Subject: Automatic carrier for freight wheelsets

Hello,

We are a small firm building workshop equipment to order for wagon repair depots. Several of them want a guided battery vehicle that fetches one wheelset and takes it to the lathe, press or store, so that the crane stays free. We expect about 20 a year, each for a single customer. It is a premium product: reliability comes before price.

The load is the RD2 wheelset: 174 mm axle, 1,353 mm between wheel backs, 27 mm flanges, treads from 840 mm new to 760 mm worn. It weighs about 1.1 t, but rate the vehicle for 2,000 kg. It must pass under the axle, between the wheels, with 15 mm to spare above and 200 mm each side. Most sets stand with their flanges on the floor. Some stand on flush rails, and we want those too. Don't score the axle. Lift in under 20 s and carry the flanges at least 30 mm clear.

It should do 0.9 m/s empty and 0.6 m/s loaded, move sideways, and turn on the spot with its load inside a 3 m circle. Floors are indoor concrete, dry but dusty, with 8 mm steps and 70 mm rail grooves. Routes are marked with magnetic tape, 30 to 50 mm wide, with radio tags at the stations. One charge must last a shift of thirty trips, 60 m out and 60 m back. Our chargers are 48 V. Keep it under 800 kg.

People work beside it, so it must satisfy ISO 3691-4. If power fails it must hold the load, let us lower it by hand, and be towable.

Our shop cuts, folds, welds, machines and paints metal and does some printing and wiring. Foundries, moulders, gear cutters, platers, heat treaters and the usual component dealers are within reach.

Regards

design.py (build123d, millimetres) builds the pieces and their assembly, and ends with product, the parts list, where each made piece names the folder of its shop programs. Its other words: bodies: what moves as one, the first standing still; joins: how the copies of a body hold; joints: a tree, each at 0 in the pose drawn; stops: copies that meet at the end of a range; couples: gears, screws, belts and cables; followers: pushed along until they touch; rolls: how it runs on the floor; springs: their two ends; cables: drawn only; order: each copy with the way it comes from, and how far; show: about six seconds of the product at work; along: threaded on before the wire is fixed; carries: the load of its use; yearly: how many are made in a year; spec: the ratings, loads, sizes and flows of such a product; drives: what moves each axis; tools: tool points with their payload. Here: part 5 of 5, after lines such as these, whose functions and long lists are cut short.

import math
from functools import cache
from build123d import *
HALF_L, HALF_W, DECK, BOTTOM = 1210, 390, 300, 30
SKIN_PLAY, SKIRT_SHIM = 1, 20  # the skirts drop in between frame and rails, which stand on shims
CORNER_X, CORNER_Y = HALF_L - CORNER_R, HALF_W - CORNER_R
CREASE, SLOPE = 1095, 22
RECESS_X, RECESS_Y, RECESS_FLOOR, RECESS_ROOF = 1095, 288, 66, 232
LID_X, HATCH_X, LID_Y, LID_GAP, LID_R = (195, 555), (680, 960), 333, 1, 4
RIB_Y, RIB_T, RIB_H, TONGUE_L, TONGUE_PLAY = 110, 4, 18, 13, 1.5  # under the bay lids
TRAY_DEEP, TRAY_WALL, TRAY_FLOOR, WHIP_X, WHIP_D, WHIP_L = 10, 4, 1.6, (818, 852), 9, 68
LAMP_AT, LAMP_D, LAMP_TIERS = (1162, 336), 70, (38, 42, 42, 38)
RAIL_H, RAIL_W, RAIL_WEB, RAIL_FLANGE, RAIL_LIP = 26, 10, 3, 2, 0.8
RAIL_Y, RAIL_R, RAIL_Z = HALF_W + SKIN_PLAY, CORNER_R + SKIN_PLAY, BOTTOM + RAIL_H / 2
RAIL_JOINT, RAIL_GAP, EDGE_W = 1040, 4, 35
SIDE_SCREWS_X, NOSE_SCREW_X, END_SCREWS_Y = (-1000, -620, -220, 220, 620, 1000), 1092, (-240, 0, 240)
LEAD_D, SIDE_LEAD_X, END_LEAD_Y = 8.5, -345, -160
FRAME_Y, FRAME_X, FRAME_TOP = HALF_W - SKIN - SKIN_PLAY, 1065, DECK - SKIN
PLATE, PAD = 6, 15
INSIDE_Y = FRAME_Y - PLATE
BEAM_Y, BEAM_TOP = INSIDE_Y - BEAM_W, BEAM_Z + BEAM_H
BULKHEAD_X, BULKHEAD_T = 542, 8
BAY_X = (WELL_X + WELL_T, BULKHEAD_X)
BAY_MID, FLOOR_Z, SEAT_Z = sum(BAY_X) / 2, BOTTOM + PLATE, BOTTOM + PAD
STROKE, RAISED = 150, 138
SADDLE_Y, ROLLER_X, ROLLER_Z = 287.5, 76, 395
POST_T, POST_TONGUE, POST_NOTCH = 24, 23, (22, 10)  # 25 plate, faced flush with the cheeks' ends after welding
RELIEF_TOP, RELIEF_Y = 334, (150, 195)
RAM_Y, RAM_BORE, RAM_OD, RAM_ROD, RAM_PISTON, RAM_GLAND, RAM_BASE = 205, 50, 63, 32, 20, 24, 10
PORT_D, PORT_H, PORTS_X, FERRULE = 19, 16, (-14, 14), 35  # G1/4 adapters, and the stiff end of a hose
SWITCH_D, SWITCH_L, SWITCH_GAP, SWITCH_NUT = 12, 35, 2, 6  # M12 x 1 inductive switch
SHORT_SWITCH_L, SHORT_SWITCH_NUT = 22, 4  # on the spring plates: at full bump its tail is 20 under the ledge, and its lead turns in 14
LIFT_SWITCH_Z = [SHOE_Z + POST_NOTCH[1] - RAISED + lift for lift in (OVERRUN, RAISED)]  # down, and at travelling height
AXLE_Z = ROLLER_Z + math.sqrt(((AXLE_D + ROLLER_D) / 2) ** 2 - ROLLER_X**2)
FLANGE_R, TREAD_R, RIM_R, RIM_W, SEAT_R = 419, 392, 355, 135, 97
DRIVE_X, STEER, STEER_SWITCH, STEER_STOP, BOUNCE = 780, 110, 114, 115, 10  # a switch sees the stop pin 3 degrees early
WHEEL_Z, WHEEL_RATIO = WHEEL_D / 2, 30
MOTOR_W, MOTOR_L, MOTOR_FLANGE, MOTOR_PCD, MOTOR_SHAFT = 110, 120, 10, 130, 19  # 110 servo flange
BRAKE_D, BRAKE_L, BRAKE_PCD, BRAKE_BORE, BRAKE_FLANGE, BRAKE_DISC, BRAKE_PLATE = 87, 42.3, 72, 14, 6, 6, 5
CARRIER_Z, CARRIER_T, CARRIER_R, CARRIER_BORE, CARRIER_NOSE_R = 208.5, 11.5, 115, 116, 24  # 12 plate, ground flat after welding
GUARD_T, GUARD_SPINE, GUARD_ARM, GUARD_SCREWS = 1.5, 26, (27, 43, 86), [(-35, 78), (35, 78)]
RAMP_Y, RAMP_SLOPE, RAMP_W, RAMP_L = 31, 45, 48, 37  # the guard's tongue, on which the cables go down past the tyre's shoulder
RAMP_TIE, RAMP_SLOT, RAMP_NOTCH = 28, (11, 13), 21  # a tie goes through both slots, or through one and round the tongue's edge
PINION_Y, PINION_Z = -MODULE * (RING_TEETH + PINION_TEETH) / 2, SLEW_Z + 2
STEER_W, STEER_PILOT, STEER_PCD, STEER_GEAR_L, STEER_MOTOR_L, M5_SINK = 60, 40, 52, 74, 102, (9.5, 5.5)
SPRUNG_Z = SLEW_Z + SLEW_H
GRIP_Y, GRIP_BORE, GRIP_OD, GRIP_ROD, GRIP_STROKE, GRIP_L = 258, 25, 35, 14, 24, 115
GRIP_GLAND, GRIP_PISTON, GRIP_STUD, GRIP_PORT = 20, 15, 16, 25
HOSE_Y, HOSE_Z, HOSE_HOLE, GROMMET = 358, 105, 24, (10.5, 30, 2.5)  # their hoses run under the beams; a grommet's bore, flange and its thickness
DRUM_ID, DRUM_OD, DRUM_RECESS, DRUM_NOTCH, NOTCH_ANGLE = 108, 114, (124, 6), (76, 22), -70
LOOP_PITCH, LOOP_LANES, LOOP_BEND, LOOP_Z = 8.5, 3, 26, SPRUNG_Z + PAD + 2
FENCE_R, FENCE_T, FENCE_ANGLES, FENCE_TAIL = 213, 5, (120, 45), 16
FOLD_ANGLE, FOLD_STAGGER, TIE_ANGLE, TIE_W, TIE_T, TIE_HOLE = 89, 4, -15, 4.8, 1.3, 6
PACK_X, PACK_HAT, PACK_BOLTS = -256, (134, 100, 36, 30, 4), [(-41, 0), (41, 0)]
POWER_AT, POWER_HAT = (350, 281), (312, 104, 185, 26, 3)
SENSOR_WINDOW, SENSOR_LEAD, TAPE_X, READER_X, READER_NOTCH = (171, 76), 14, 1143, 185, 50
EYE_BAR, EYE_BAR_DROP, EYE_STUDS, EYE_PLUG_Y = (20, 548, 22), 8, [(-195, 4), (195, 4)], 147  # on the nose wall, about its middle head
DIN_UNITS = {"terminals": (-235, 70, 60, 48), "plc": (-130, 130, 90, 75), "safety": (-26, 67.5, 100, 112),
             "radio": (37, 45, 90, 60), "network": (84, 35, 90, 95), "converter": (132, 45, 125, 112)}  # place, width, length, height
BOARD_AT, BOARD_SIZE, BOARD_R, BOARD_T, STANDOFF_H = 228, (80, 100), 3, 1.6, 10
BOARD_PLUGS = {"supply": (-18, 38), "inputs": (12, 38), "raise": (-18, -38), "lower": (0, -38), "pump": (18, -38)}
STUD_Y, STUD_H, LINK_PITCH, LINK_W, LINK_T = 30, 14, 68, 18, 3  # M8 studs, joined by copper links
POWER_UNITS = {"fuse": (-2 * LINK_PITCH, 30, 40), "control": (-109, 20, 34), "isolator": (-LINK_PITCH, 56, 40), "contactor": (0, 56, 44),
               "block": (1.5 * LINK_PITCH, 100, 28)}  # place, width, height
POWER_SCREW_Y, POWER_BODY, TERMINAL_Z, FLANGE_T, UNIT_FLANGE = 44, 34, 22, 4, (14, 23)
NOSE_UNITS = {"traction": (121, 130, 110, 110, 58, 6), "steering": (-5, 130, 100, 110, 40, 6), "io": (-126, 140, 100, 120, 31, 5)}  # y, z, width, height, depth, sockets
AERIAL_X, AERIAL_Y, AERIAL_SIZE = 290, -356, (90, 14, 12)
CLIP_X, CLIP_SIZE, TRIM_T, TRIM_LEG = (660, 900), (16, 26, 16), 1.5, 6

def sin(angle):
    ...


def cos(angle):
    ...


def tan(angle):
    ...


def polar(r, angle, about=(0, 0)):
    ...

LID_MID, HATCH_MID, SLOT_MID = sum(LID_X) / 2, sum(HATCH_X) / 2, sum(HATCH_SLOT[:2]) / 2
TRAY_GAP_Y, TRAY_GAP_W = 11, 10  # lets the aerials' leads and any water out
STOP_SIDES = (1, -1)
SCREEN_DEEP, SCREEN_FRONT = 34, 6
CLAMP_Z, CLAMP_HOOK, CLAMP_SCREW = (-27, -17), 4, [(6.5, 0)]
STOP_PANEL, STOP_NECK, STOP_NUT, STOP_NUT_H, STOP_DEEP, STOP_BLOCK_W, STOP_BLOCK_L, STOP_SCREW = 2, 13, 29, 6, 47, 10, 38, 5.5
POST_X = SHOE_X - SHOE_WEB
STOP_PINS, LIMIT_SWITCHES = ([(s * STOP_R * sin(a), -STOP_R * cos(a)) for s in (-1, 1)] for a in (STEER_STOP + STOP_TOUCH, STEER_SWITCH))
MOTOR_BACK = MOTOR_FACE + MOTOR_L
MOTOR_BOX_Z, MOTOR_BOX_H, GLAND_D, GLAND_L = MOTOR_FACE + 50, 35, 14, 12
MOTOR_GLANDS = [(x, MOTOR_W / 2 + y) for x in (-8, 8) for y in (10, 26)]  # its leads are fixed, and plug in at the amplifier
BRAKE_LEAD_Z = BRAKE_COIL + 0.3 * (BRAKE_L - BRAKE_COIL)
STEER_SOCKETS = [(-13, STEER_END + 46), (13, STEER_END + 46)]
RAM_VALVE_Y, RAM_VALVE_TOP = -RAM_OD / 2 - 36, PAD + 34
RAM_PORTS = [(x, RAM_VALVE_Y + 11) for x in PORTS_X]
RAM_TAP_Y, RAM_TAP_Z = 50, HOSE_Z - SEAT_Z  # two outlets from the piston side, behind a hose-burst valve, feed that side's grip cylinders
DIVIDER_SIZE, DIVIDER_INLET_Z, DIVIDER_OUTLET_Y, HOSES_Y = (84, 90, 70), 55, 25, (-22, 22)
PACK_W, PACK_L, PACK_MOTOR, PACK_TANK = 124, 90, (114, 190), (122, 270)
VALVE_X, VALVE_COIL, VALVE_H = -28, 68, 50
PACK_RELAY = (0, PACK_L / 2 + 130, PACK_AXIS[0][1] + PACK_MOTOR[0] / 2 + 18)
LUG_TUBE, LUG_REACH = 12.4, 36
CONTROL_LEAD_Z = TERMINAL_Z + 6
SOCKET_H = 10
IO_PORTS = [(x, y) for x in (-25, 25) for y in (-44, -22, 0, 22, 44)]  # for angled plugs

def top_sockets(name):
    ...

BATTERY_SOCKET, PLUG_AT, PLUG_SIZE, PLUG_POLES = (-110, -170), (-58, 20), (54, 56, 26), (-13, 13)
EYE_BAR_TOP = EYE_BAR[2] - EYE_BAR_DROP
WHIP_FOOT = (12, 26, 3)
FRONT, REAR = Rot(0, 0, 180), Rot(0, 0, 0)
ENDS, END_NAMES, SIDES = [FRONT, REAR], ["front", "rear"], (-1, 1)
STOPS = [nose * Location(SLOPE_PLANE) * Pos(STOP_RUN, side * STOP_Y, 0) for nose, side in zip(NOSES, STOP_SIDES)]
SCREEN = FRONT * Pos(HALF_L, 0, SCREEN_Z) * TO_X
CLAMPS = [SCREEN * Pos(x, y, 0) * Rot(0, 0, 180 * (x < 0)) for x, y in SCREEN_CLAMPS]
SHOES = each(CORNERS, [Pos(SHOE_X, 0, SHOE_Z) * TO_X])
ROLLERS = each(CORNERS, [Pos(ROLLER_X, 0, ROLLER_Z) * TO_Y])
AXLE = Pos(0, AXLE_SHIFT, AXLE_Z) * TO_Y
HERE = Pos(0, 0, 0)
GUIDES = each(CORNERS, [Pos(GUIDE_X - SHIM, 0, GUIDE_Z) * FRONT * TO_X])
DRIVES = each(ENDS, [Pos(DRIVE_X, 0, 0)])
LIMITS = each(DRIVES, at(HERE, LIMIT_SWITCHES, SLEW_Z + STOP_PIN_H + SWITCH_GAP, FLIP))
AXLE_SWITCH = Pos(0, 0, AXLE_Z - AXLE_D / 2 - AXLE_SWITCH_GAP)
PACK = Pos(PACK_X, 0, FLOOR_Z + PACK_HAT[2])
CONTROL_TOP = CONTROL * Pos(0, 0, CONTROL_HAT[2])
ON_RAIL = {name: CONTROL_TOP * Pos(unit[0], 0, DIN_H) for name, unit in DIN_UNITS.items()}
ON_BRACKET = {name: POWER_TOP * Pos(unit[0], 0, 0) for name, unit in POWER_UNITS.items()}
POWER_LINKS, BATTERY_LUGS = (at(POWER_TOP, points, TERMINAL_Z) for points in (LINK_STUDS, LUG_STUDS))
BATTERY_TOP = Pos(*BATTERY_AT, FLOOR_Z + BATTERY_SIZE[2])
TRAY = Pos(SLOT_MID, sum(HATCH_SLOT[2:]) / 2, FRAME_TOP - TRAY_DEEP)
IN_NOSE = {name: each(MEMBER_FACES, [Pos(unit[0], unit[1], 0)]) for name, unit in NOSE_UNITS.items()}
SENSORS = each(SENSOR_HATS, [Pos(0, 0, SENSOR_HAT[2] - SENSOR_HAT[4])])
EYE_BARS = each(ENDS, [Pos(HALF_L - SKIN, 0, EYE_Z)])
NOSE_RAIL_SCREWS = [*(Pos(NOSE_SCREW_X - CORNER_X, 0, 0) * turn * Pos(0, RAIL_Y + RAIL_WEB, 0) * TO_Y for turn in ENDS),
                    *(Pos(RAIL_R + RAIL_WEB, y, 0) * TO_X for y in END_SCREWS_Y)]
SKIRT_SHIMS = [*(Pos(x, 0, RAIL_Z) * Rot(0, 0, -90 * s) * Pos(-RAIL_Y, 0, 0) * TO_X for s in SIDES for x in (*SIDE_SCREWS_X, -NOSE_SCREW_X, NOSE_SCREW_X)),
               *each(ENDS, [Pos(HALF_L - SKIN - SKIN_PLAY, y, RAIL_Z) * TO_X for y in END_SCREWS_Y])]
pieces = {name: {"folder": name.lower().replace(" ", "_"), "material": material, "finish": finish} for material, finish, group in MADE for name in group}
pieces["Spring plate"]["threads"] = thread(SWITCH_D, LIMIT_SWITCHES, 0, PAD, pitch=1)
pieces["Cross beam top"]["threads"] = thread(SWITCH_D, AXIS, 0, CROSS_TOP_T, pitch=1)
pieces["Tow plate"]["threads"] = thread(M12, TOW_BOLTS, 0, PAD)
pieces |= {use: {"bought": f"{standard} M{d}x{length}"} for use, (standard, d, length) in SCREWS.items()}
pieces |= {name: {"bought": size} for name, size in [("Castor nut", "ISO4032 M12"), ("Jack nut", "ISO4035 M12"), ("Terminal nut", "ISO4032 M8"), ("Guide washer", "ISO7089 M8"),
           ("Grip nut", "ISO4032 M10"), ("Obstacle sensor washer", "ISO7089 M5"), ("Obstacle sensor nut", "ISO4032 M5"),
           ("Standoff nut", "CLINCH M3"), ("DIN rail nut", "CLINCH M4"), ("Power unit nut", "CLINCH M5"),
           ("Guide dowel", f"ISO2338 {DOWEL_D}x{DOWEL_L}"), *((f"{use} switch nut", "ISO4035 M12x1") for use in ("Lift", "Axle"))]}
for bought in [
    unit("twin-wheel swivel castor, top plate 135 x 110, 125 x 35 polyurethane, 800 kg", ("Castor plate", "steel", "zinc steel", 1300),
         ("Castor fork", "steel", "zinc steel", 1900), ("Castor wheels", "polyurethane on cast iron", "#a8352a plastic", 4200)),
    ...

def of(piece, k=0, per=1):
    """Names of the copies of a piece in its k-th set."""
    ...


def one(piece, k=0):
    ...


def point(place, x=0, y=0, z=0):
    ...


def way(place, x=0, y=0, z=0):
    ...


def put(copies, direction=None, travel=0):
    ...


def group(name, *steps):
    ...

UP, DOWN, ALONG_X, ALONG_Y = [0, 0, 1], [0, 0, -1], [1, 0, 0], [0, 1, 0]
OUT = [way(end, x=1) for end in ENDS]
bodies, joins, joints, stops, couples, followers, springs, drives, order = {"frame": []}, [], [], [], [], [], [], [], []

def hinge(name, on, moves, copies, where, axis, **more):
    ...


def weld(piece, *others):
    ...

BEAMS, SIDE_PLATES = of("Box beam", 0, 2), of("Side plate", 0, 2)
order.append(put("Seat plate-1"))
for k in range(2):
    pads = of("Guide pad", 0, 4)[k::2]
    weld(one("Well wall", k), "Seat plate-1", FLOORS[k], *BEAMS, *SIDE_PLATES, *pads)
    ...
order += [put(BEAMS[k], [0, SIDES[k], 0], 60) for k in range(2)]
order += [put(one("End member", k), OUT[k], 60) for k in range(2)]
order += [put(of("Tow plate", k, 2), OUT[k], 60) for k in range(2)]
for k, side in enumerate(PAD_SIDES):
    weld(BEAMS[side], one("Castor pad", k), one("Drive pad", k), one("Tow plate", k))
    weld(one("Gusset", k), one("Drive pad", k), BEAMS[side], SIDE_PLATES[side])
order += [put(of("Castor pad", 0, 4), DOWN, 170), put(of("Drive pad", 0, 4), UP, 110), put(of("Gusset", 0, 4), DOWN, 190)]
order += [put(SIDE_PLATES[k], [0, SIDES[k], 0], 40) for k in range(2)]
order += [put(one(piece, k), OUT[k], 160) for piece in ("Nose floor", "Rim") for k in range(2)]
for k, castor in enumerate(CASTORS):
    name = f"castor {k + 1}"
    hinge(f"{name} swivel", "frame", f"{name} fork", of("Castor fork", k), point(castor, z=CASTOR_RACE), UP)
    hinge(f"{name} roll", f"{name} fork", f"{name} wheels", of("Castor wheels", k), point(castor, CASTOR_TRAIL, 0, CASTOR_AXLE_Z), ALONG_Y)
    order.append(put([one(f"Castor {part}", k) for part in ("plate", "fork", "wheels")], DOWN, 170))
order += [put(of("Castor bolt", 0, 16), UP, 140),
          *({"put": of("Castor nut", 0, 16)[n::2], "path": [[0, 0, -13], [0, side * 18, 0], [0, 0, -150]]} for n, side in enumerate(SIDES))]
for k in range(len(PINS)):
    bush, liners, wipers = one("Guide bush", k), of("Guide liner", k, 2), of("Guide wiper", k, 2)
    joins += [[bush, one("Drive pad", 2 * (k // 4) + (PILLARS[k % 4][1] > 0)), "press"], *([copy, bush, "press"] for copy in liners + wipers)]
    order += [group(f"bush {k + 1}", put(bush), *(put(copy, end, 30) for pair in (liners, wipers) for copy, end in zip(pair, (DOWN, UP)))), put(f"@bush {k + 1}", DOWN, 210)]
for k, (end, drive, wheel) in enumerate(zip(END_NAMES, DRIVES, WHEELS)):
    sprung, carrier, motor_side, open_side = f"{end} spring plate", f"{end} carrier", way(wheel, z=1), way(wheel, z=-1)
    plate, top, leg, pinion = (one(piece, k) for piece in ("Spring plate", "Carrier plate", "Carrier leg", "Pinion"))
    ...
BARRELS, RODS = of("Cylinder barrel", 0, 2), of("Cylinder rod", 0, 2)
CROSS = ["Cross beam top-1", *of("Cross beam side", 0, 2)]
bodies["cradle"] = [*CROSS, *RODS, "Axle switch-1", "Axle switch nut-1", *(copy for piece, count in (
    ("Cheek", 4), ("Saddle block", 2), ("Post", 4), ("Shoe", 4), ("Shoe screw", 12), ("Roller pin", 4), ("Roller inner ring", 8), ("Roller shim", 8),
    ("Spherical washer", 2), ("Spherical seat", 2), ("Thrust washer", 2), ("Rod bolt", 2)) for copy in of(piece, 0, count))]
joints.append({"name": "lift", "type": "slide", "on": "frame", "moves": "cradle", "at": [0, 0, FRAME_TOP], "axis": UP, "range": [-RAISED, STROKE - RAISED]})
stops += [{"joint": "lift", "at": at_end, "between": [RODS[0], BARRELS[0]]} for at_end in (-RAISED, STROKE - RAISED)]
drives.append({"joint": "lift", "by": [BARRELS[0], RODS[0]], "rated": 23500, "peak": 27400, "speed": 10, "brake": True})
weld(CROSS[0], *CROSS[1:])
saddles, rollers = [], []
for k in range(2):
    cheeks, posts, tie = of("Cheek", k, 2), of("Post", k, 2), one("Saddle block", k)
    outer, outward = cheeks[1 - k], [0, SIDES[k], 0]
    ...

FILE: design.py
for k, (roller, shoe, guide) in enumerate(zip(ROLLERS, SHOES, GUIDES)):
    pin, inners, outers = one("Roller pin", k), of("Roller inner ring", k, 2), of("Roller outer ring", k, 2)
    channel = one(("Guide", "Floating guide")[k // 2], k % 2)
    hinge(f"roller {k + 1}", "cradle", f"roller {k + 1}", outers, point(roller), ALONG_Y)
    joins += [[pin, copy, "press"] for copy in of("Cheek", k // 2, 2) + inners]
    joins += [[dowel, copy, "press"] for dowel in of("Guide dowel", k, 2) for copy in (channel, one("Guide pad", k))]
    rollers += [*(put(list(pair), UP, 90) for pair in zip(inners, outers)), put(of("Roller shim", k, 2), UP, 70), put(pin, [0, SIDES[k // 2], 0], 80),
                put(one("Shoe", k), way(shoe, z=1), 30), put(of("Shoe screw", k, 3), way(shoe, z=1), 30)]
    order += [put(one("Guide shim", k), UP, 250), put(channel, UP, 250), put(of("Guide dowel", k, 2), way(guide, z=-1), 35),
              *(put(of(f"Guide {part}", k, 4), way(guide, z=-1), 35) for part in ("washer", "screw"))]
order += [group("lift switches", put("Switch bracket-1"), put(of("Lift switch", 0, 2), ALONG_X, 40),
                put(of("Lift switch nut", 0, 4)[::2], ALONG_X, 25), put(of("Lift switch nut", 0, 4)[1::2], [-1, 0, 0], 20)),
          put("@lift switches", UP, 260), put(of("Bracket screw", 0, 2), UP, 260),
          *(put([barrel, ram], UP, 280) for barrel, ram in zip(BARRELS, RODS)), put(of("Cylinder screw", 0, 8), UP, 270),
          put("Flow divider-1", UP, 260), put(of("Divider screw", 0, 2), UP, 270),
          group("cradle", put(CROSS[0]), put(CROSS[1:], DOWN, 20), *saddles, *rollers, put("Axle switch-1", UP, 40), put("Axle switch nut-1", DOWN, 120)),
          *(put([one("Spherical washer", k), one("Spherical seat", k)], UP, 20) for k in range(2)), put(of("Thrust washer", 0, 2), UP, 20),
          put("@cradle", UP, 220), put(of("Rod bolt", 0, 2), UP, 70)]

# Pack, controls, sensors and supply
ON_DIN = [one(piece) for piece in ("Terminals", "PLC", "Safety relay", "Radio receiver", "Network client", "Converter")]
ON_POWER = [one(piece) for piece in ("Main fuse", "Control fuse", "Isolator", "Main contactor", "Distribution block")]
CONTROL_NUTS, POWER_NUTS = of("DIN rail nut", 0, 3) + of("Standoff nut", 0, 4), of("Power unit nut", 0, 10)
joins += [*([copy, "DIN rail-1", "snap"] for copy in ON_DIN), ["Aerial-1", BEAMS[0], "glue"],
          *([copy, "Control plate-1", "press"] for copy in CONTROL_NUTS), *([copy, "Power bracket-1", "press"] for copy in POWER_NUTS),
          *([copy, BEAMS[n // 4], "glue"] for n, copy in enumerate(of("Cable clip", 0, 8)))]
order += [group("pack", put("Pack manifold-1"), put("Pack tank-1", [0, -1, 0], 20), put(of("Pack flange screw", 0, 4), [0, -1, 0], 300),
                put("Pack motor-1", ALONG_Y, 20), put(of("Pack flange screw", 1, 4), ALONG_Y, 220), put("Pack valve-1", UP, 20), put(of("Valve screw", 0, 4), UP, 70),
                put("Pack foot-1", DOWN, 20), put(of("Manifold screw", 0, 2), DOWN, 60)),
          put("@pack", UP, 270), put(of("Pack screw", 0, 4), UP, 270),
          group("controls", put("Control plate-1"), put(CONTROL_NUTS, DOWN, 25), put("DIN rail-1", UP, 20), put(of("DIN rail screw", 0, 3), UP, 20), put(ON_DIN, UP, 30),
                put(of("Standoff", 0, 4), UP, 20), put("Driver board-1", UP, 20), put(of("Board screw", 0, 4), UP, 20)),
          put("@controls", UP, 270), put(of("Control plate screw", 0, 4), UP, 270)]
for k, outward in enumerate(OUT):
    trims = [*zip(of("Member trim", k, 2), (UP, DOWN), [one("End member", k)] * 2), (one("Well trim", k), UP, one("Well wall", k)),
             *((trim, UP, one("End member", k)) for trim in of("Notch trim", k, 2))]
    joins += [[trim, wall, "glue"] for trim, _, wall in trims]
    order += [{"put": [trim], "path": [[0, 0, (TRIM_LEG + 1) * off[2]], way(ENDS[k], x=20)]} for trim, off, _ in trims]
    order.append(put(of("Well grommet", k, 2) + of("Bulkhead grommet", k, 2), outward, 25))
    order += [put([one(piece, k) for piece in ("Traction amplifier", "Steering amplifier", "Remote IO")], UP, 250), put(of("Amplifier screw", k, 9), outward, 160)]
for k, sensor in enumerate([*of("Tape sensor", 0, 2), "Tag reader-1"]):
    order += [group(f"sensor {k + 1}", put(one("Sensor bracket", k)), put(sensor, DOWN, 40), put(of("Sensor screw", k, 2), UP, 20)),
              put(f"@sensor {k + 1}", UP, 280), put(of("Sensor bracket screw", k, 2), UP, 280)]
order += [put(["Aerial-1", *of("Cable clip", 0, 8)], UP, 30),
          group("power bracket", put("Power bracket-1"), put(POWER_NUTS, DOWN, 195)), put("@power bracket", UP, 270),
          put(of("Power bracket screw", 0, 4), UP, 270), put(ON_POWER, UP, 100), put(of("Power unit screw", 0, 10), UP, 100),
          put(of("Power link", 0, 3) + of("Battery lug", 0, 2), UP, 60), put(of("Terminal nut", 0, 8), UP, 60),
          put("Terminal cover-1", UP, 70), put(of("Terminal cover screw", 0, 3), UP, 60),
          put(["Battery-1", "Battery plug-1"], UP, 270), put(of("Battery screw", 0, 4), UP, 270)]

# Rails and contact edges stay on the frame. They go on and are plugged in while it is open.
order.append(put(of("Skirt shim", 0, len(SKIRT_SHIMS)), DOWN, 28))
for k in range(2):
    sideways = [0, SIDES[k], 0]
    left, right, *ahead = [f"Rail screw-{2 * len(SIDE_SCREWS_X) + k * len(NOSE_RAIL_SCREWS) + n + 1}" for n in range(len(NOSE_RAIL_SCREWS))]
    joins += [[one(f"{where} contact edge", k), one(f"{where} rail", k), "snap"] for where in ("Side", "End")]
    order += [put(one("Side rail", k), sideways, 30), put(of("Rail screw", k, len(SIDE_SCREWS_X)), sideways, 30),
              *(put(one(piece, k), sideways, 30) for piece in ("Side lead bush", "Side contact edge")),
              put(one("End rail", k), OUT[k], 200), put(ahead, OUT[k], 30), put(left, way(ENDS[k], y=-1), 30), put(right, way(ENDS[k], y=1), 30),
              put(one("End lead bush", k), OUT[k], 30), put(one("End contact edge", k), OUT[k], 200)]

# Hood and noses: ledges are stitch welded under the deck, and the noses are seam welded and ground.
# A nose lifts off after two screws and the hood after four, all of them under the hatches.
LEDGES, LIDS = ["Front ledge-1", "Rear ledge-1", *of("Hatch ledge", 0, 2)], [*of("Bay lid", 0, 2), "Front hatch-1", "Rear hatch-1"]
LID_TILT, hooked = 6, []
weld("Hood-1", *LEDGES)
weld("Rear ledge-1", "Ledge rib-1")
joins += [*([cover, frame, "rests"] for cover, frame in zip(LIDS, LEDGES)), ["Aerial window-1", "Rear ledge-1", "glue"], ["Aerial tray-1", "Rear hatch-1", "glue"],
          *([copy, "Aerial tray-1", "glue"] for copy in of("Whip aerial", 0, 2))]
for k, (end, place) in enumerate(zip(END_NAMES, ENDS)):
    weld(LEDGES[k], *of("Hood lug", k, 2))
    weld(LIDS[k], *of("Lid rib", k, 2))
    order.append(group(f"{end} lid", put(LIDS[k]), put(of("Lid rib", k, 2), DOWN, 20)))
    hooked.append({"put": [f"@{end} lid"], "turn": {"at": point(place, LID_X[1] - LID_GAP, 0, FRAME_TOP), "axis": way(place, y=1), "angle": LID_TILT},
                   "path": [way(place, -(TONGUE_L + 3) * cos(LID_TILT), 0, (TONGUE_L + 3) * sin(LID_TILT)), [0, 0, 40]]})
order += [group("rear hatch", put("Aerial tray-1"), put(of("Whip aerial", 0, 2), UP, 20), put("Rear hatch-1", UP, 20)),
          group("hood", put("Hood-1"), put(LEDGES, DOWN, 280), put(["Ledge rib-1", *of("Hood lug", 0, 4)], DOWN, 280), put("Aerial window-1", UP, 20), *hooked,
                put(of("Latch body", 0, 2), UP, 30), put(of("Latch clamp", 0, 2) + of("Latch cam", 0, 2), DOWN, 280)),
          put("@hood", UP, 420)]
for k, end in enumerate(END_NAMES):
    wall, top = f"{end.title()} wall-1", f"{end.title()} top-1"
    normal, inward = way(STOPS[k], z=1), way(ENDS[k], x=-1)
    steps = [put(of("Obstacle sensor stud", k, 2), inward, 20)]
    weld(top, wall, *of("Nose lug", k, 2))
    weld(wall, *of("Obstacle sensor stud", k, 2))
    for n in (2 * k, 2 * k + 1):
        recess = [one(f"Recess {part}", n) for part in ("floor", "wall", "roof")]
        weld(wall, *recess)
        weld(recess[1], recess[0], recess[2])
        steps += [put(copy, UP, 250) for copy in recess]
    steps += [put(top, UP, 60), put(of("Nose lug", k, 2), inward, 20)]
    for n in (2 * k, 2 * k + 1):
        steps += [put([one(f"Light {part}", n) for part in ("base", "green tier", "red tier", "cap")], OUT[k], 100), put(of("Lamp screw", n, 2), DOWN, 50)]
    steps += [put([one("Stop button body", k), one("Stop button head", k)], normal, 30), *(put(one(f"Stop button {part}", k), way(STOPS[k], z=-1), 20) for part in ("nut", "contacts"))]
    steps += [put(one("Obstacle sensor", k), inward, 40), *(put(of(f"Obstacle sensor {part}", k, 2), inward, 20) for part in ("washer", "nut"))]
    if k == 0:
        steps += [put(["Screen case-1", "Screen glass-1"], OUT[k], 50),
                  *({"put": [copy], "path": [way(p, z=CLAMP_HOOK + 0.5), way(p, x=10)]} for copy, p in zip(of("Screen clamp", 0, 4), CLAMPS)),
                  put(of("Screen clamp screw", 0, 4), inward, 40)]
    order += [group(f"{end} nose", put(wall), *steps), put(f"@{end} nose", UP, 280),
              *({"put": of("Lug screw", n, 2), "path": [way(ENDS[k], x=HATCH_MID - x), [0, 0, 40]]} for n, x in ((k, BULKHEAD_X), (2 + k, FRAME_X)))]
order.append(put(["Front hatch-1", "@rear hatch"], UP, 30))
joins.append(["Screen glass-1", "Screen case-1", "glue"])

# The wheelset only lies on the rollers.
bodies["wheelset"] = ["Wheelset axle-1", *of("Wheelset wheel", 0, 2), *of("Wheelset cover", 0, 2)]
joints.append({"name": "wheelset", "type": "slide", "on": "cradle", "moves": "wheelset", "at": point(AXLE), "axis": UP, "range": [0, 150], "loose": True})
order.append(put(bodies["wheelset"], UP, 500))


# ---------------------------------------------------------------- cables and hoses

BEND = 3.3  # bend radius in diameters
LANE_Z, UPPER_LANE_Z, OVER_BAY, UNDER_RIBS, LOW_RUN = BEAM_TOP + 8, BEAM_TOP + 15.5, 259, 251, FLOOR_Z + 8
POWER, SIGNAL, SENSE, SAFE, HOSE = "#e8741a rubber", "grey rubber", "black rubber", "yellow rubber", "black rubber"
JOG_X, JOG = 918, 102  # the cables on a beam move inboard this far before they enter a nose
KNOB_ROOM = 60  # leads keep this far from the isolator's knob
cables = []

def lay(d, finish, *legs, place=HERE, radius=0):
    """A cable in straight runs with rounded corners; a leg is a body and the corners that move with it. A fourth number is a corner's own radius."""
    owners = [body for body, *corners in legs for _ in corners]
    corners = [Vector(point(place, *p[:3])) for _, *points in legs for p in points]
    radii = [p[3] if p[3:] else max(radius, BEND * d) for _, *points in legs for p in points]
    ways = [(b - a).normalized() for a, b in zip(corners, corners[1:])]
    marks = [(owners[0], corners[0], ways[0])]
    for body, corner, r, before, after in zip(owners[1:], corners[1:], radii[1:], ways, ways[1:]):
        run = r * tan(before.get_angle(after) / 2)
        marks += [(body, corner - before * run, before), (body, corner + after * run, after)]
    marks.append((owners[-1], corners[-1], ways[-1]))
    free = {k + n for k, (a, b) in enumerate(zip(marks, marks[1:])) for n in (0, 1) if a[0] != b[0] and (b[1] - a[1]).length < 2 * radius}  # slack at a joint
    kept = [mark for k, mark in enumerate(marks[:-1]) if k not in free and (marks[k + 1][1] - mark[1]).length > 1] + marks[-1:]
    cables.append({"d": d, "finish": finish, "through": [[body, [round(v, 2) for v in p], [round(v, 4) for v in w]] for body, p, w in kept]})


def fixed(d, finish, *corners, place=HERE):
    lay(d, finish, ("frame", *corners), place=place)


def over(start, z, *plan, end=None):
    """Up from a socket, through points in plan at one height, and down into another socket."""
    return [start, *((x, y, z) for x, y in [start[:2], *plan, *([end[:2]] if end else [])]), *([end] if end else [])]


def jog(side, lane, z, end_z=None):
    """From a lane on a beam, inboard at 45 degrees toward the notch in an end member; side is the sign of that end's x."""
    x = JOG_X + (abs(lane) - BEAM_Y) * tan(22.5)
    return [(side * x, lane, z), (side * (x + JOG), inboard(lane), end_z or z)]


def inboard(lane):
    return lane - math.copysign(JOG, lane)


def arc(r, start, end, z, about=(0, 0)):
    """The corners of a level arc between two angles."""
    count = math.ceil(abs(end - start) / 91)
    step = (end - start) / count
    return [(*polar(r / cos(step / 2), start + (k + 0.5) * step, about), z, r) for k in range(count)]


def strip(name, side, along=0):
    """A point on a terminal strip of a unit on the DIN rail; side 1 is toward the nose."""
    _, _, length, high = DIN_UNITS[name]
    return point(ON_RAIL[name], along, side * (length / 2 - 7.5), high - 6)


def plug(name):
    return point(CONTROL_TOP * Pos(BOARD_AT, 0, STANDOFF_H + BOARD_T), *BOARD_PLUGS[name])


def socket(name, n, k=1):
    return point(IN_NOSE[name][k], *top_sockets(name)[n])


def outlet(name, x=0, y=0):
    return point(ON_BRACKET[name], x, y, POWER_UNITS[name][2])


# Rails. Every fuse lies between its load and what its cable bears by EN 60204-1, given in brackets. Both poles float from the frame.
#   The terminal cover shuts in every stud, link and lug, and sheds drips; it comes off only with a tool, once the battery's plug is pulled.
#   48 V, 100 Ah battery -> keyed plug -> 50 mm2 leads (133 A) -> 125 A fuse -> isolator -> main contactor -> distribution block, by 18 x 3 copper links.
#     The block feeds each traction amplifier (38 A, 50 A fuse, two 10 mm2 singles, 52 A), each steering amplifier (11 A, 20 A fuse, 2 x 2.5 mm2, 22 A)
#     and the pump (22 A, 30 A fuse, 2 x 6 mm2, 37 A). Nothing reaches its plus pole but through the contactor.
#   48 V from the isolator's outlet -> 10 A control fuse -> converter (6 A, 2 x 1.5 mm2, 16 A).
#   24 V, 10 A converter -> fused terminals -> PLC, safety relay, radio, network client, driver board and, in the bus cables, both remote I/O.
# Loads and inputs, at each end unless one is named
#   traction motor, 38 A, 100 A peak, limited to 88 A: traction amplifier, three 10 mm2 drag-chain singles of 7.5 mm (52 A); its encoder: 8 mm cable to the same amplifier
#   brake, 24 V 0.8 A: the traction amplifier's brake output, a screened pair in the encoder cable and a lead from the motor's box
#   steering motor, 11 A, 30 A peak, limited to 5.8 A and 8.8 A peak: steering amplifier, 8 mm cable of 4 x 1.5 mm2 (16 A); its absolute encoder: 6 mm cable to the same amplifier
#   steering angle: the steering amplifier's two pairs of safe cams, at 2 and 20 degrees, by a yellow lead of their own to the safety relay
#   radio control: its hold-to-run and stop outputs by a yellow lead to the safety relay, and its commands to the PLC
#   steering limit switches, tape sensor, two lights with their sounders, the screen (front): remote I/O, one lead each, and on by the bus cable
#   obstacle sensor: its two OSSD outputs and two field select inputs by a yellow lead to the safety relay; its warning field, which slows the vehicle, to the remote I/O
#   stop button and end contact edge: two channels through the remote I/O and the bus cable to the safety relay; side edges: direct
#   safety relay: picks the amplifiers' safe speed and the sensors' field; on a trip it stops the wheels, takes the torque off all four amplifiers, which applies the brakes,
#     and drops the main contactor (0.5 A coil), which cuts the pump too
#   raise and lower valve coils (1.2 A each), pump relay (0.5 A): the driver board, switched by the PLC
#   lift switches, axle switch, tag reader, battery management: PLC, one lead each; the lower lift switch and the axle switch also to the safety relay
# No cable lies over a light recess, and the leads of what a nose carries are long enough for it to be lifted clear and unplugged.
for x, lug, colour in zip(PLUG_POLES, BATTERY_LUGS, ("red rubber", "black rubber")):
    start, end = point(BATTERY_TOP, PLUG_AT[0] + x, PLUG_AT[1] + PLUG_SIZE[1], PLUG_SIZE[2] / 2), point(lug, 0, -LUG_REACH, LUG_TUBE / 2)
    fixed(13, colour, start, (start[0], start[1] + 40, start[2]), (end[0], end[1] - 40, end[2]), end)
start, end = point(ON_BRACKET["isolator"], -7.5, -STUD_Y, CONTROL_LEAD_Z), point(ON_BRACKET["control"], 0, -POWER_BODY / 2, CONTROL_LEAD_Z)
fixed(4, "red rubber", start, (end[0], *start[1:], 12.5), end)
start, end = outlet("block", -30, -12), outlet("control", 0, -4)
fixed(4, "black rubber", *over(start, BEAM_TOP, (start[0], POWER_AT[1] - KNOB_ROOM), (end[0], POWER_AT[1] - KNOB_ROOM), end=end))
start, end, lane = outlet("control", 0, 10), strip("converter", -1), BEAM_Y + 3
fixed(6, POWER, *over(start, LANE_Z, (start[0], lane), (-LID_X[0], lane), (-LID_X[0], lane - 45)), *over(end, UNDER_RIBS, (end[0], lane - 90), (-LID_X[0], lane - 90))[::-1])
FEEDS = [(10, POWER, -11, 11, point(PACK, *PACK_RELAY[:2], PACK_RELAY[2] + 22))]  # along the block, across the beam
for k, side in enumerate(SIDES):
    x, y, z = socket("traction", 5, k)
    FEEDS += [(7.5, colour, 21 + side * along, lane, (x + side * shift, y, z))
              for colour, along, lane, shift in (("red rubber", 13, 28, -4.2), ("black rubber", 4.5, 36, 4.2))]
    FEEDS.append((8, POWER, 21 + side * 22, 20, socket("steering", 3, k)))
for d, finish, along, lane, end in FEEDS:
    start, y = outlet("block", along, -10), BEAM_Y + lane
    if abs(end[0]) > FRAME_X:
        run = [*(p[:2] for p in jog(math.copysign(1, end[0]), y, LANE_Z)), (end[0], inboard(y))]
    else:
        run = [(end[0], y)]
    fixed(d, finish, *over(start, LANE_Z, (start[0], y), *run, end=end))

SAFE_LANE, BUS_LANE, CAM_LANE, COIL_LANE = (gap - INSIDE_Y for gap in (3.2, 6, 13.7, 20))
for k, side in enumerate(SIDES):
    start, end = strip("plc", -side, -55), socket("io", 0, k)
    fixed(9, "#6a3d9a rubber", *over(start, LANE_Z, (start[0], BUS_LANE), *(p[:2] for p in jog(side, BUS_LANE, LANE_Z)), (end[0], inboard(BUS_LANE)), end=end))
    start, eye = strip("safety", 1, 16 - 10 * k), point(EYE_BARS[k], -EYE_BAR[0] / 2, EYE_PLUG_Y, EYE_BAR_TOP + SOCKET_H)
    x, y, turn_in = side * (CREASE + 40), inboard(SAFE_LANE), start[0] - 48 + 7 * k
    fixed(6, SAFE, *over(start, UNDER_RIBS, (turn_in, start[1]), (turn_in, -200)), (turn_in, -RECESS_Y, UPPER_LANE_Z), (turn_in, SAFE_LANE, UPPER_LANE_Z),
          *jog(side, SAFE_LANE, UPPER_LANE_Z), (side * (CREASE - 5), y, UPPER_LANE_Z), (x, y, OVER_BAY), (x, eye[1], OVER_BAY), (x, eye[1], 215), (*eye[:2], 170), eye)
    start, end = strip("safety", -side, -4 - 20 * k), socket("steering", 4, k)
    turn_in, z = ((start[0] - 34, UNDER_RIBS), (start[0] + 10, 225))[k]
    fixed(5, SAFE, *over(start, z, (turn_in, start[1] - 70 * k), (turn_in, -200)), (turn_in, -RECESS_Y, LANE_Z), (turn_in, CAM_LANE, LANE_Z),
          *jog(side, CAM_LANE, LANE_Z, UPPER_LANE_Z), (side * CREASE, inboard(CAM_LANE), UPPER_LANE_Z), (side * CREASE, end[1], UPPER_LANE_Z),
          (side * CREASE, end[1], OVER_BAY), (*end[:2], 225), end)
fixed(5, SAFE, *over(strip("radio", -1), 190, end=strip("safety", -1, 26)))
start, end = strip("plc", -1, -40), point(BATTERY_TOP, *BATTERY_SOCKET, 12)
fixed(5, SIGNAL, *over(start, LANE_Z, (start[0] + 30, start[1] - 60), (start[0] + 30, COIL_LANE), (BAY_X[0] + 30, COIL_LANE), (BAY_X[0] + 30, end[1] - 60), end=end))
start, end = strip("safety", -1), outlet("contactor")
fixed(5, SIGNAL, *over(start, UNDER_RIBS - 6, (start[0] + 45, start[1] - 60), (start[0] + 45, -200)), (start[0] + 45, -RECESS_Y, UPPER_LANE_Z),
      *over(end, UPPER_LANE_Z, (end[0], end[1] - KNOB_ROOM), (BAY_X[0] + 15, end[1] - KNOB_ROOM), (BAY_X[0] + 15, COIL_LANE), (start[0] + 45, COIL_LANE))[::-1])
AERIAL_Z = BEAM_TOP + 4
aerials = [([(AERIAL_X - AERIAL_SIZE[0] / 2, AERIAL_Y, AERIAL_Z)], strip("radio", -1, 14))]
for x, y, lane, along in zip(WHIP_X, (TRAY_GAP_Y - 3, TRAY_GAP_Y + 3), (-BEAM_Y - 6, -BEAM_Y - 2), (-6, 6)):
    start, bend_x = point(TRAY, x - SLOT_MID - WHIP_FOOT[0] / 2, y, WHIP_FOOT[2] / 2), HATCH_X[0] - 45 - along
    aerials.append(([start, (bend_x, *start[1:]), (bend_x, lane, AERIAL_Z)], strip("network", -1, along)))
for run_x, (corners, end) in zip((-347, -341, -335), aerials):
    fixed(3, SENSE, *corners, (run_x, corners[-1][1], AERIAL_Z), (run_x, -RECESS_Y, AERIAL_Z), *over(end, UNDER_RIBS, (run_x, end[1]), (run_x, -200))[::-1])
start, end = strip("converter", 1), strip("terminals", 1, -24)
fixed(5, SIGNAL, *over(start, 235, (start[0], end[1] + 45), end=end))
for z, start, end in ((165, strip("terminals", 1, 12), strip("plc", 1, -15)),
                      (195, strip("plc", 1, 45), strip("safety", 1, -24)), (203, strip("plc", 1, 30), strip("radio", 1)), (211, strip("plc", 1, 15), strip("network", 1)),
                      (227, strip("plc", 1), plug("inputs")), (219, strip("terminals", 1, -6), plug("supply"))):
    fixed(5, SIGNAL, *over(start, z, end=end))
for name, z, end in (("raise", 232, point(PACK, VALVE_X - 40, VALVE_COIL)), ("lower", 240, point(PACK, VALVE_X - 40, -VALVE_COIL)),
                     ("pump", 215, point(PACK, PACK_RELAY[0] - 22, PACK_RELAY[1]))):
    fixed(5, SENSE, *over(plug(name), z, (end[0] - 45, end[1]), end[:2]))
for side in SIDES:
    end, riser = strip("safety", -1, side * 12), side * (BEAM_Y - 16)
    fixed(5, SENSE, (SIDE_LEAD_X, side * (RAIL_Y + RAIL_WEB + 4), RAIL_Z), *over((SIDE_LEAD_X, riser, RAIL_Z), 200, (SIDE_LEAD_X, end[1]), end=end))


def to_plc(y, z, n):
    """Through the well wall's window, up behind it and over the pack to the PLC's n-th input."""
    return over((-BAY_X[0] - 14, y, z), OVER_BAY + 5 * n, (-370, y), end=strip("plc", -1, 40 - 15 * n))


SWITCH_TAIL = POST_X - POST_T - SWITCH_GAP - SWITCH_L
fixed(4, SENSE, (SWITCH_TAIL, SADDLE_Y, LIFT_SWITCH_Z[0]), (-80, SADDLE_Y, LIFT_SWITCH_Z[0]), (-80, 82, 72), *to_plc(82, 72, 1))
fixed(4, SENSE, (SWITCH_TAIL, SADDLE_Y, LIFT_SWITCH_Z[1]), (40, SADDLE_Y, LIFT_SWITCH_Z[1]), (40, SADDLE_Y, 82), (-80, SADDLE_Y, 82), (-80, 90, 82), *to_plc(90, 82, 2))
fixed(5, SENSE, point(SENSORS[2], z=12), (READER_X, 0, 135), (-BAY_X[0] - 14, 0, 135), *to_plc(70, 135, 0))
lay(4, SENSE, ("cradle", point(AXLE_SWITCH, z=-SWITCH_L), (0, 0, RELIEF_TOP + 16), (-32, 0, RELIEF_TOP + 16), (-32, 0, 300)),
    ("frame", (-100, 98, 135), *to_plc(98, 135, 3)))

# A drive's cables: amplifier, socket, diameter, colour, lane from the drum outward, and level
DRIVE_CABLES = [("traction", 3, 7.5, POWER, 0, 0), ("traction", 4, 7.5, POWER, 0, 1), ("traction", 1, 8, "green rubber", 1, 0), ("traction", 2, 7.5, POWER, 1, 1),
                ("steering", 2, 8, POWER, 2, 0), ("steering", 1, 6, "green rubber", 2, 1)]


DIVE_R, DROP_Y = 25, 22


def over_ramp(run, lift):
    """The height of a cable's middle that lies lift above a guard's tongue, at run from the steering axis."""
    return CARRIER_Z - GUARD_T + (GUARD_T + lift) / cos(RAMP_SLOPE) - (run - RAMP_Y) * tan(RAMP_SLOPE)


def drive_cable(end, place, name, n, d, finish, lane, level):
    """From the amplifier to the fence, round the loop, in through the drum's notch, and down the guard's tongue to its motor."""
    inner, outer, z = DRUM_OD / 2 + (lane + 0.5) * LOOP_PITCH, FENCE_R - (lane + 0.5) * LOOP_PITCH, LOOP_Z + (level + 0.5) * LOOP_PITCH
    fold, tie, sweep_r, dive_r = FOLD_ANGLE - lane * FOLD_STAGGER, FENCE_ANGLES[1], LOOP_BEND + lane * LOOP_PITCH, DIVE_R + level * LOOP_PITCH
    x, y, top = Vector(socket(name, n)) - Vector(DRIVE_X, 0, 0)
    approach = polar(FENCE_TAIL + sweep_r * tan((90 - tie) / 2), tie - 90, polar(outer, tie))
    there, back = arc((outer - inner) / 2, fold, fold + 180, z, polar((outer + inner) / 2, fold))
    drop_x = 5 - 10 * lane
    leaves = -math.degrees(math.acos((drop_x + LOOP_BEND) / (inner - LOOP_BEND)))
    pivot = polar(inner - LOOP_BEND, leaves)
    if name == "traction":
        (u, v), drop_y, lift = MOTOR_GLANDS[2 * lane + level], DROP_Y + level * LOOP_PITCH, (level + 0.5) * LOOP_PITCH
        knee, gland_z = over_ramp(drop_y, lift), WHEEL_Z + v
        down = [(drop_x, drop_y, z, dive_r), (drop_x, drop_y, knee, DIVE_R), (-u, drop_y + (knee - gland_z) / tan(RAMP_SLOPE), gland_z), (-u, MOTOR_BOX_Z - GLAND_L, gland_z)]
    else:
        (u, v), drop_y, socket_y = STEER_SOCKETS[level], pivot[1] + dive_r, PINION_Y + STEER_W / 2 + 11
        tie_x, lift, past = -(RAMP_SLOT[1] + RAMP_NOTCH) / 2, (10.75, 3.25)[level], RAMP_Y + RAMP_L  # the encoder's cable lies under the motor's
        down = [(drop_x, drop_y, z, dive_r), (tie_x, drop_y, over_ramp(-drop_y, lift), DIVE_R), (tie_x, -past, over_ramp(past, lift)),
                (u, socket_y, over_ramp(-socket_y, lift)), (u, socket_y, CARRIER_Z + v)]
    lay(d, finish, ("frame", (x, y, top), (x, y, z), (270 if name == "traction" else 225, y, z)),
        (f"{end} spring plate", (225, approach[1], z), (*approach, z, sweep_r), *arc(outer, tie, fold, z), there),
        (f"{end} carrier", back, *arc(inner, fold, leaves, z), *arc(LOOP_BEND, leaves, -180, z, pivot), *down), place=place)


for k, (end, place) in enumerate(zip(END_NAMES, ENDS)):  # drawn for the rear, and turned round for the front
    sprung, carrier = f"{end} spring plate", f"{end} carrier"
    for cable in DRIVE_CABLES:
        drive_cable(end, DRIVES[k], *cable)
    brake_y, lead_z = MOTOR_BACK + BRAKE_LEAD_Z, WHEEL_Z + MOTOR_W / 2 + MOTOR_BOX_H / 2
    lay(4, SENSE, (carrier, (DRIVE_X, MOTOR_BOX_Z + 55, lead_z), (DRIVE_X, brake_y, lead_z), (DRIVE_X, brake_y, WHEEL_Z + BRAKE_D / 2)), place=place)
    for (x, y), n in zip(LIMIT_SWITCHES, (1, 2)):
        tip, tail, z = socket("io", n), point(LIMITS[0], z=-SHORT_SWITCH_L)[2], SPRUNG_Z + PAD + 7
        lay(3.5, SENSE, (sprung, (DRIVE_X + x, y, tail), (DRIVE_X + x, y, tail + 14), (DRIVE_X + x, y - 75, z), (DRIVE_X + x, tip[1], z)), ("frame", (*tip[:2], z), tip), place=place)
    for a, b in (("io", "steering"), ("steering", "traction")):  # network, 24 V and the safety pairs
        fixed(6, SIGNAL, *over(socket(a, -1, k), OVER_BAY + 10, end=socket(b, 0, k)))
    ports = [point(IN_NOSE["io"][1], *p, NOSE_UNITS["io"][4] + SOCKET_H) for p in IO_PORTS]
    toward = STOP_SIDES[k]
    button = point(place * STOPS[k], -STOP_BLOCK_W / 2, -toward * STOP_BLOCK_L / 2, 8 - STOP_DEEP)
    screen = point(FRONT * SCREEN, -60, 27, -SCREEN_DEEP - 5)
    eye = point(EYE_BARS[1], -EYE_BAR[0] / 2, -EYE_PLUG_Y, EYE_BAR_TOP + SOCKET_H)
    runs = [(0, [(1150, *ports[0][1:]), (1150, END_LEAD_Y, RAIL_Z), (CORNER_X + RAIL_R + RAIL_WEB + 4, END_LEAD_Y, RAIL_Z)]),
            (3, over((1128, *ports[3][1:]), 235, end=eye)),
            (5, [(TAPE_X, *ports[5][1:]), (TAPE_X, 0, ports[5][2]), point(SENSORS[1], z=12)]),
            (9, [(1135, *ports[9][1:]), (1135, toward * 60, ports[9][2]), (1135, toward * 60, 75), (1135, toward * 200, 75), (button[0], toward * 200, button[2]), button])]
    for n, side in ((2, -1), (6, 1)):
        x, y = LAMP_AT[0], side * LAMP_AT[1]
        runs.append((n, [(x, *ports[n][1:]), (x, side * 240, ports[n][2]), (x, side * 240, LOW_RUN), (x, y, LOW_RUN), (x, y, RECESS_FLOOR + 4)]))
    if k == 0:
        runs.append((8, [(1150, *ports[8][1:]), (1150, 70, ports[8][2]), (1150, 70, screen[2] + 20), (1150, screen[1], screen[2] + 20), screen]))
    for n, corners in runs:
        fixed(5, SENSE, ports[n], *corners, place=place)

HOSE_D, HOSE_R = 10, 40  # DN5 thermoplastic hoses, 210 bar, least bend radius 30, with G1/4 swivels: pack to divider to lift cylinders to grip cylinders
for y in HOSES_Y:
    start, end, wide, z = PACK_X + PACK_W / 2 + PORT_H, DIVIDER_SIZE[0] / 2 + PORT_H, y + math.copysign(2 * HOSE_R, y), SEAT_Z + DIVIDER_INLET_Z
    near, far = start + FERRULE + HOSE_R, end + FERRULE + HOSE_R
    lay(HOSE_D, HOSE, ("frame", (start, y, z), (near, y, z), (near + HOSE_R, wide, z), (far, wide, z), (far, y, z), (end, y, z)), radius=HOSE_R)
for end in ENDS:
    for x, y in RAM_PORTS:
        start = (x, DIVIDER_OUTLET_Y, SEAT_Z + DIVIDER_SIZE[2] + PORT_H)
        lay(HOSE_D, HOSE, ("frame", *over(start, start[2] + FERRULE + HOSE_R, end=(x, RAM_Y + y, SEAT_Z + RAM_VALVE_TOP + PORT_H))), place=end, radius=HOSE_R)
    for x, side in zip(PORTS_X, SIDES):
        lay(HOSE_D, HOSE, ("frame", (x, RAM_Y + RAM_TAP_Y + PORT_H, HOSE_Z), (x, HOSE_Y, HOSE_Z), (side * DRIVE_X, HOSE_Y, HOSE_Z), (side * DRIVE_X, GRIP_Y + GRIP_PORT, HOSE_Z)),
            place=end, radius=HOSE_R)

SET_DOWN = round(AXLE_Z - FLANGE_R - 1)  # the flanges meet a bare floor; on flush rails the treads do, 27 lower
product = {
    "name": "Railway wheelset transfer AGV",
    "yearly": 20,
    "pieces": pieces, "bodies": bodies, "joins": joins, "joints": joints, "stops": stops, "couples": couples, "followers": followers, "springs": springs,
    "drives": drives, "cables": cables, "order": order,
    "tools": [{"on": "Cross beam top-1", "at": [0, 0, AXLE_Z], "payload_kg": 2000}],
    "carries": [{"on": of("Roller outer ring", 0, 8), "newtons": 19600}],
    "rolls": {"along": ALONG_X, "wheels": [[f"{end} wheel", one("Tyre", k)] for k, end in enumerate(END_NAMES)]
              + [[f"castor {k + 1} roll", one("Castor wheels", k)] for k in range(4)]},
    "show": [{"move": {"lift": -SET_DOWN}, "seconds": 0.8},
             {"move": {"lift": -RAISED, "wheelset": RAISED - SET_DOWN}, "seconds": 0.6},
             {"move": {"lift": -SET_DOWN, "wheelset": 0}, "seconds": 0.6},
             {"move": {"lift": STROKE - RAISED}, "seconds": 0.9},
             {"move": {"roll": -700}, "seconds": 1.5},
             {"move": {"front steering": 90, "rear steering": -90}, "seconds": 1},
             {"move": {"front steering": 0, "rear steering": 0, "lift": 0}, "seconds": 1}],
    "spec": {"size": [2 * (HALF_L + SKIN_PLAY + EDGE_W), None, None], "volts": 48,
             "grams": 700000},
}
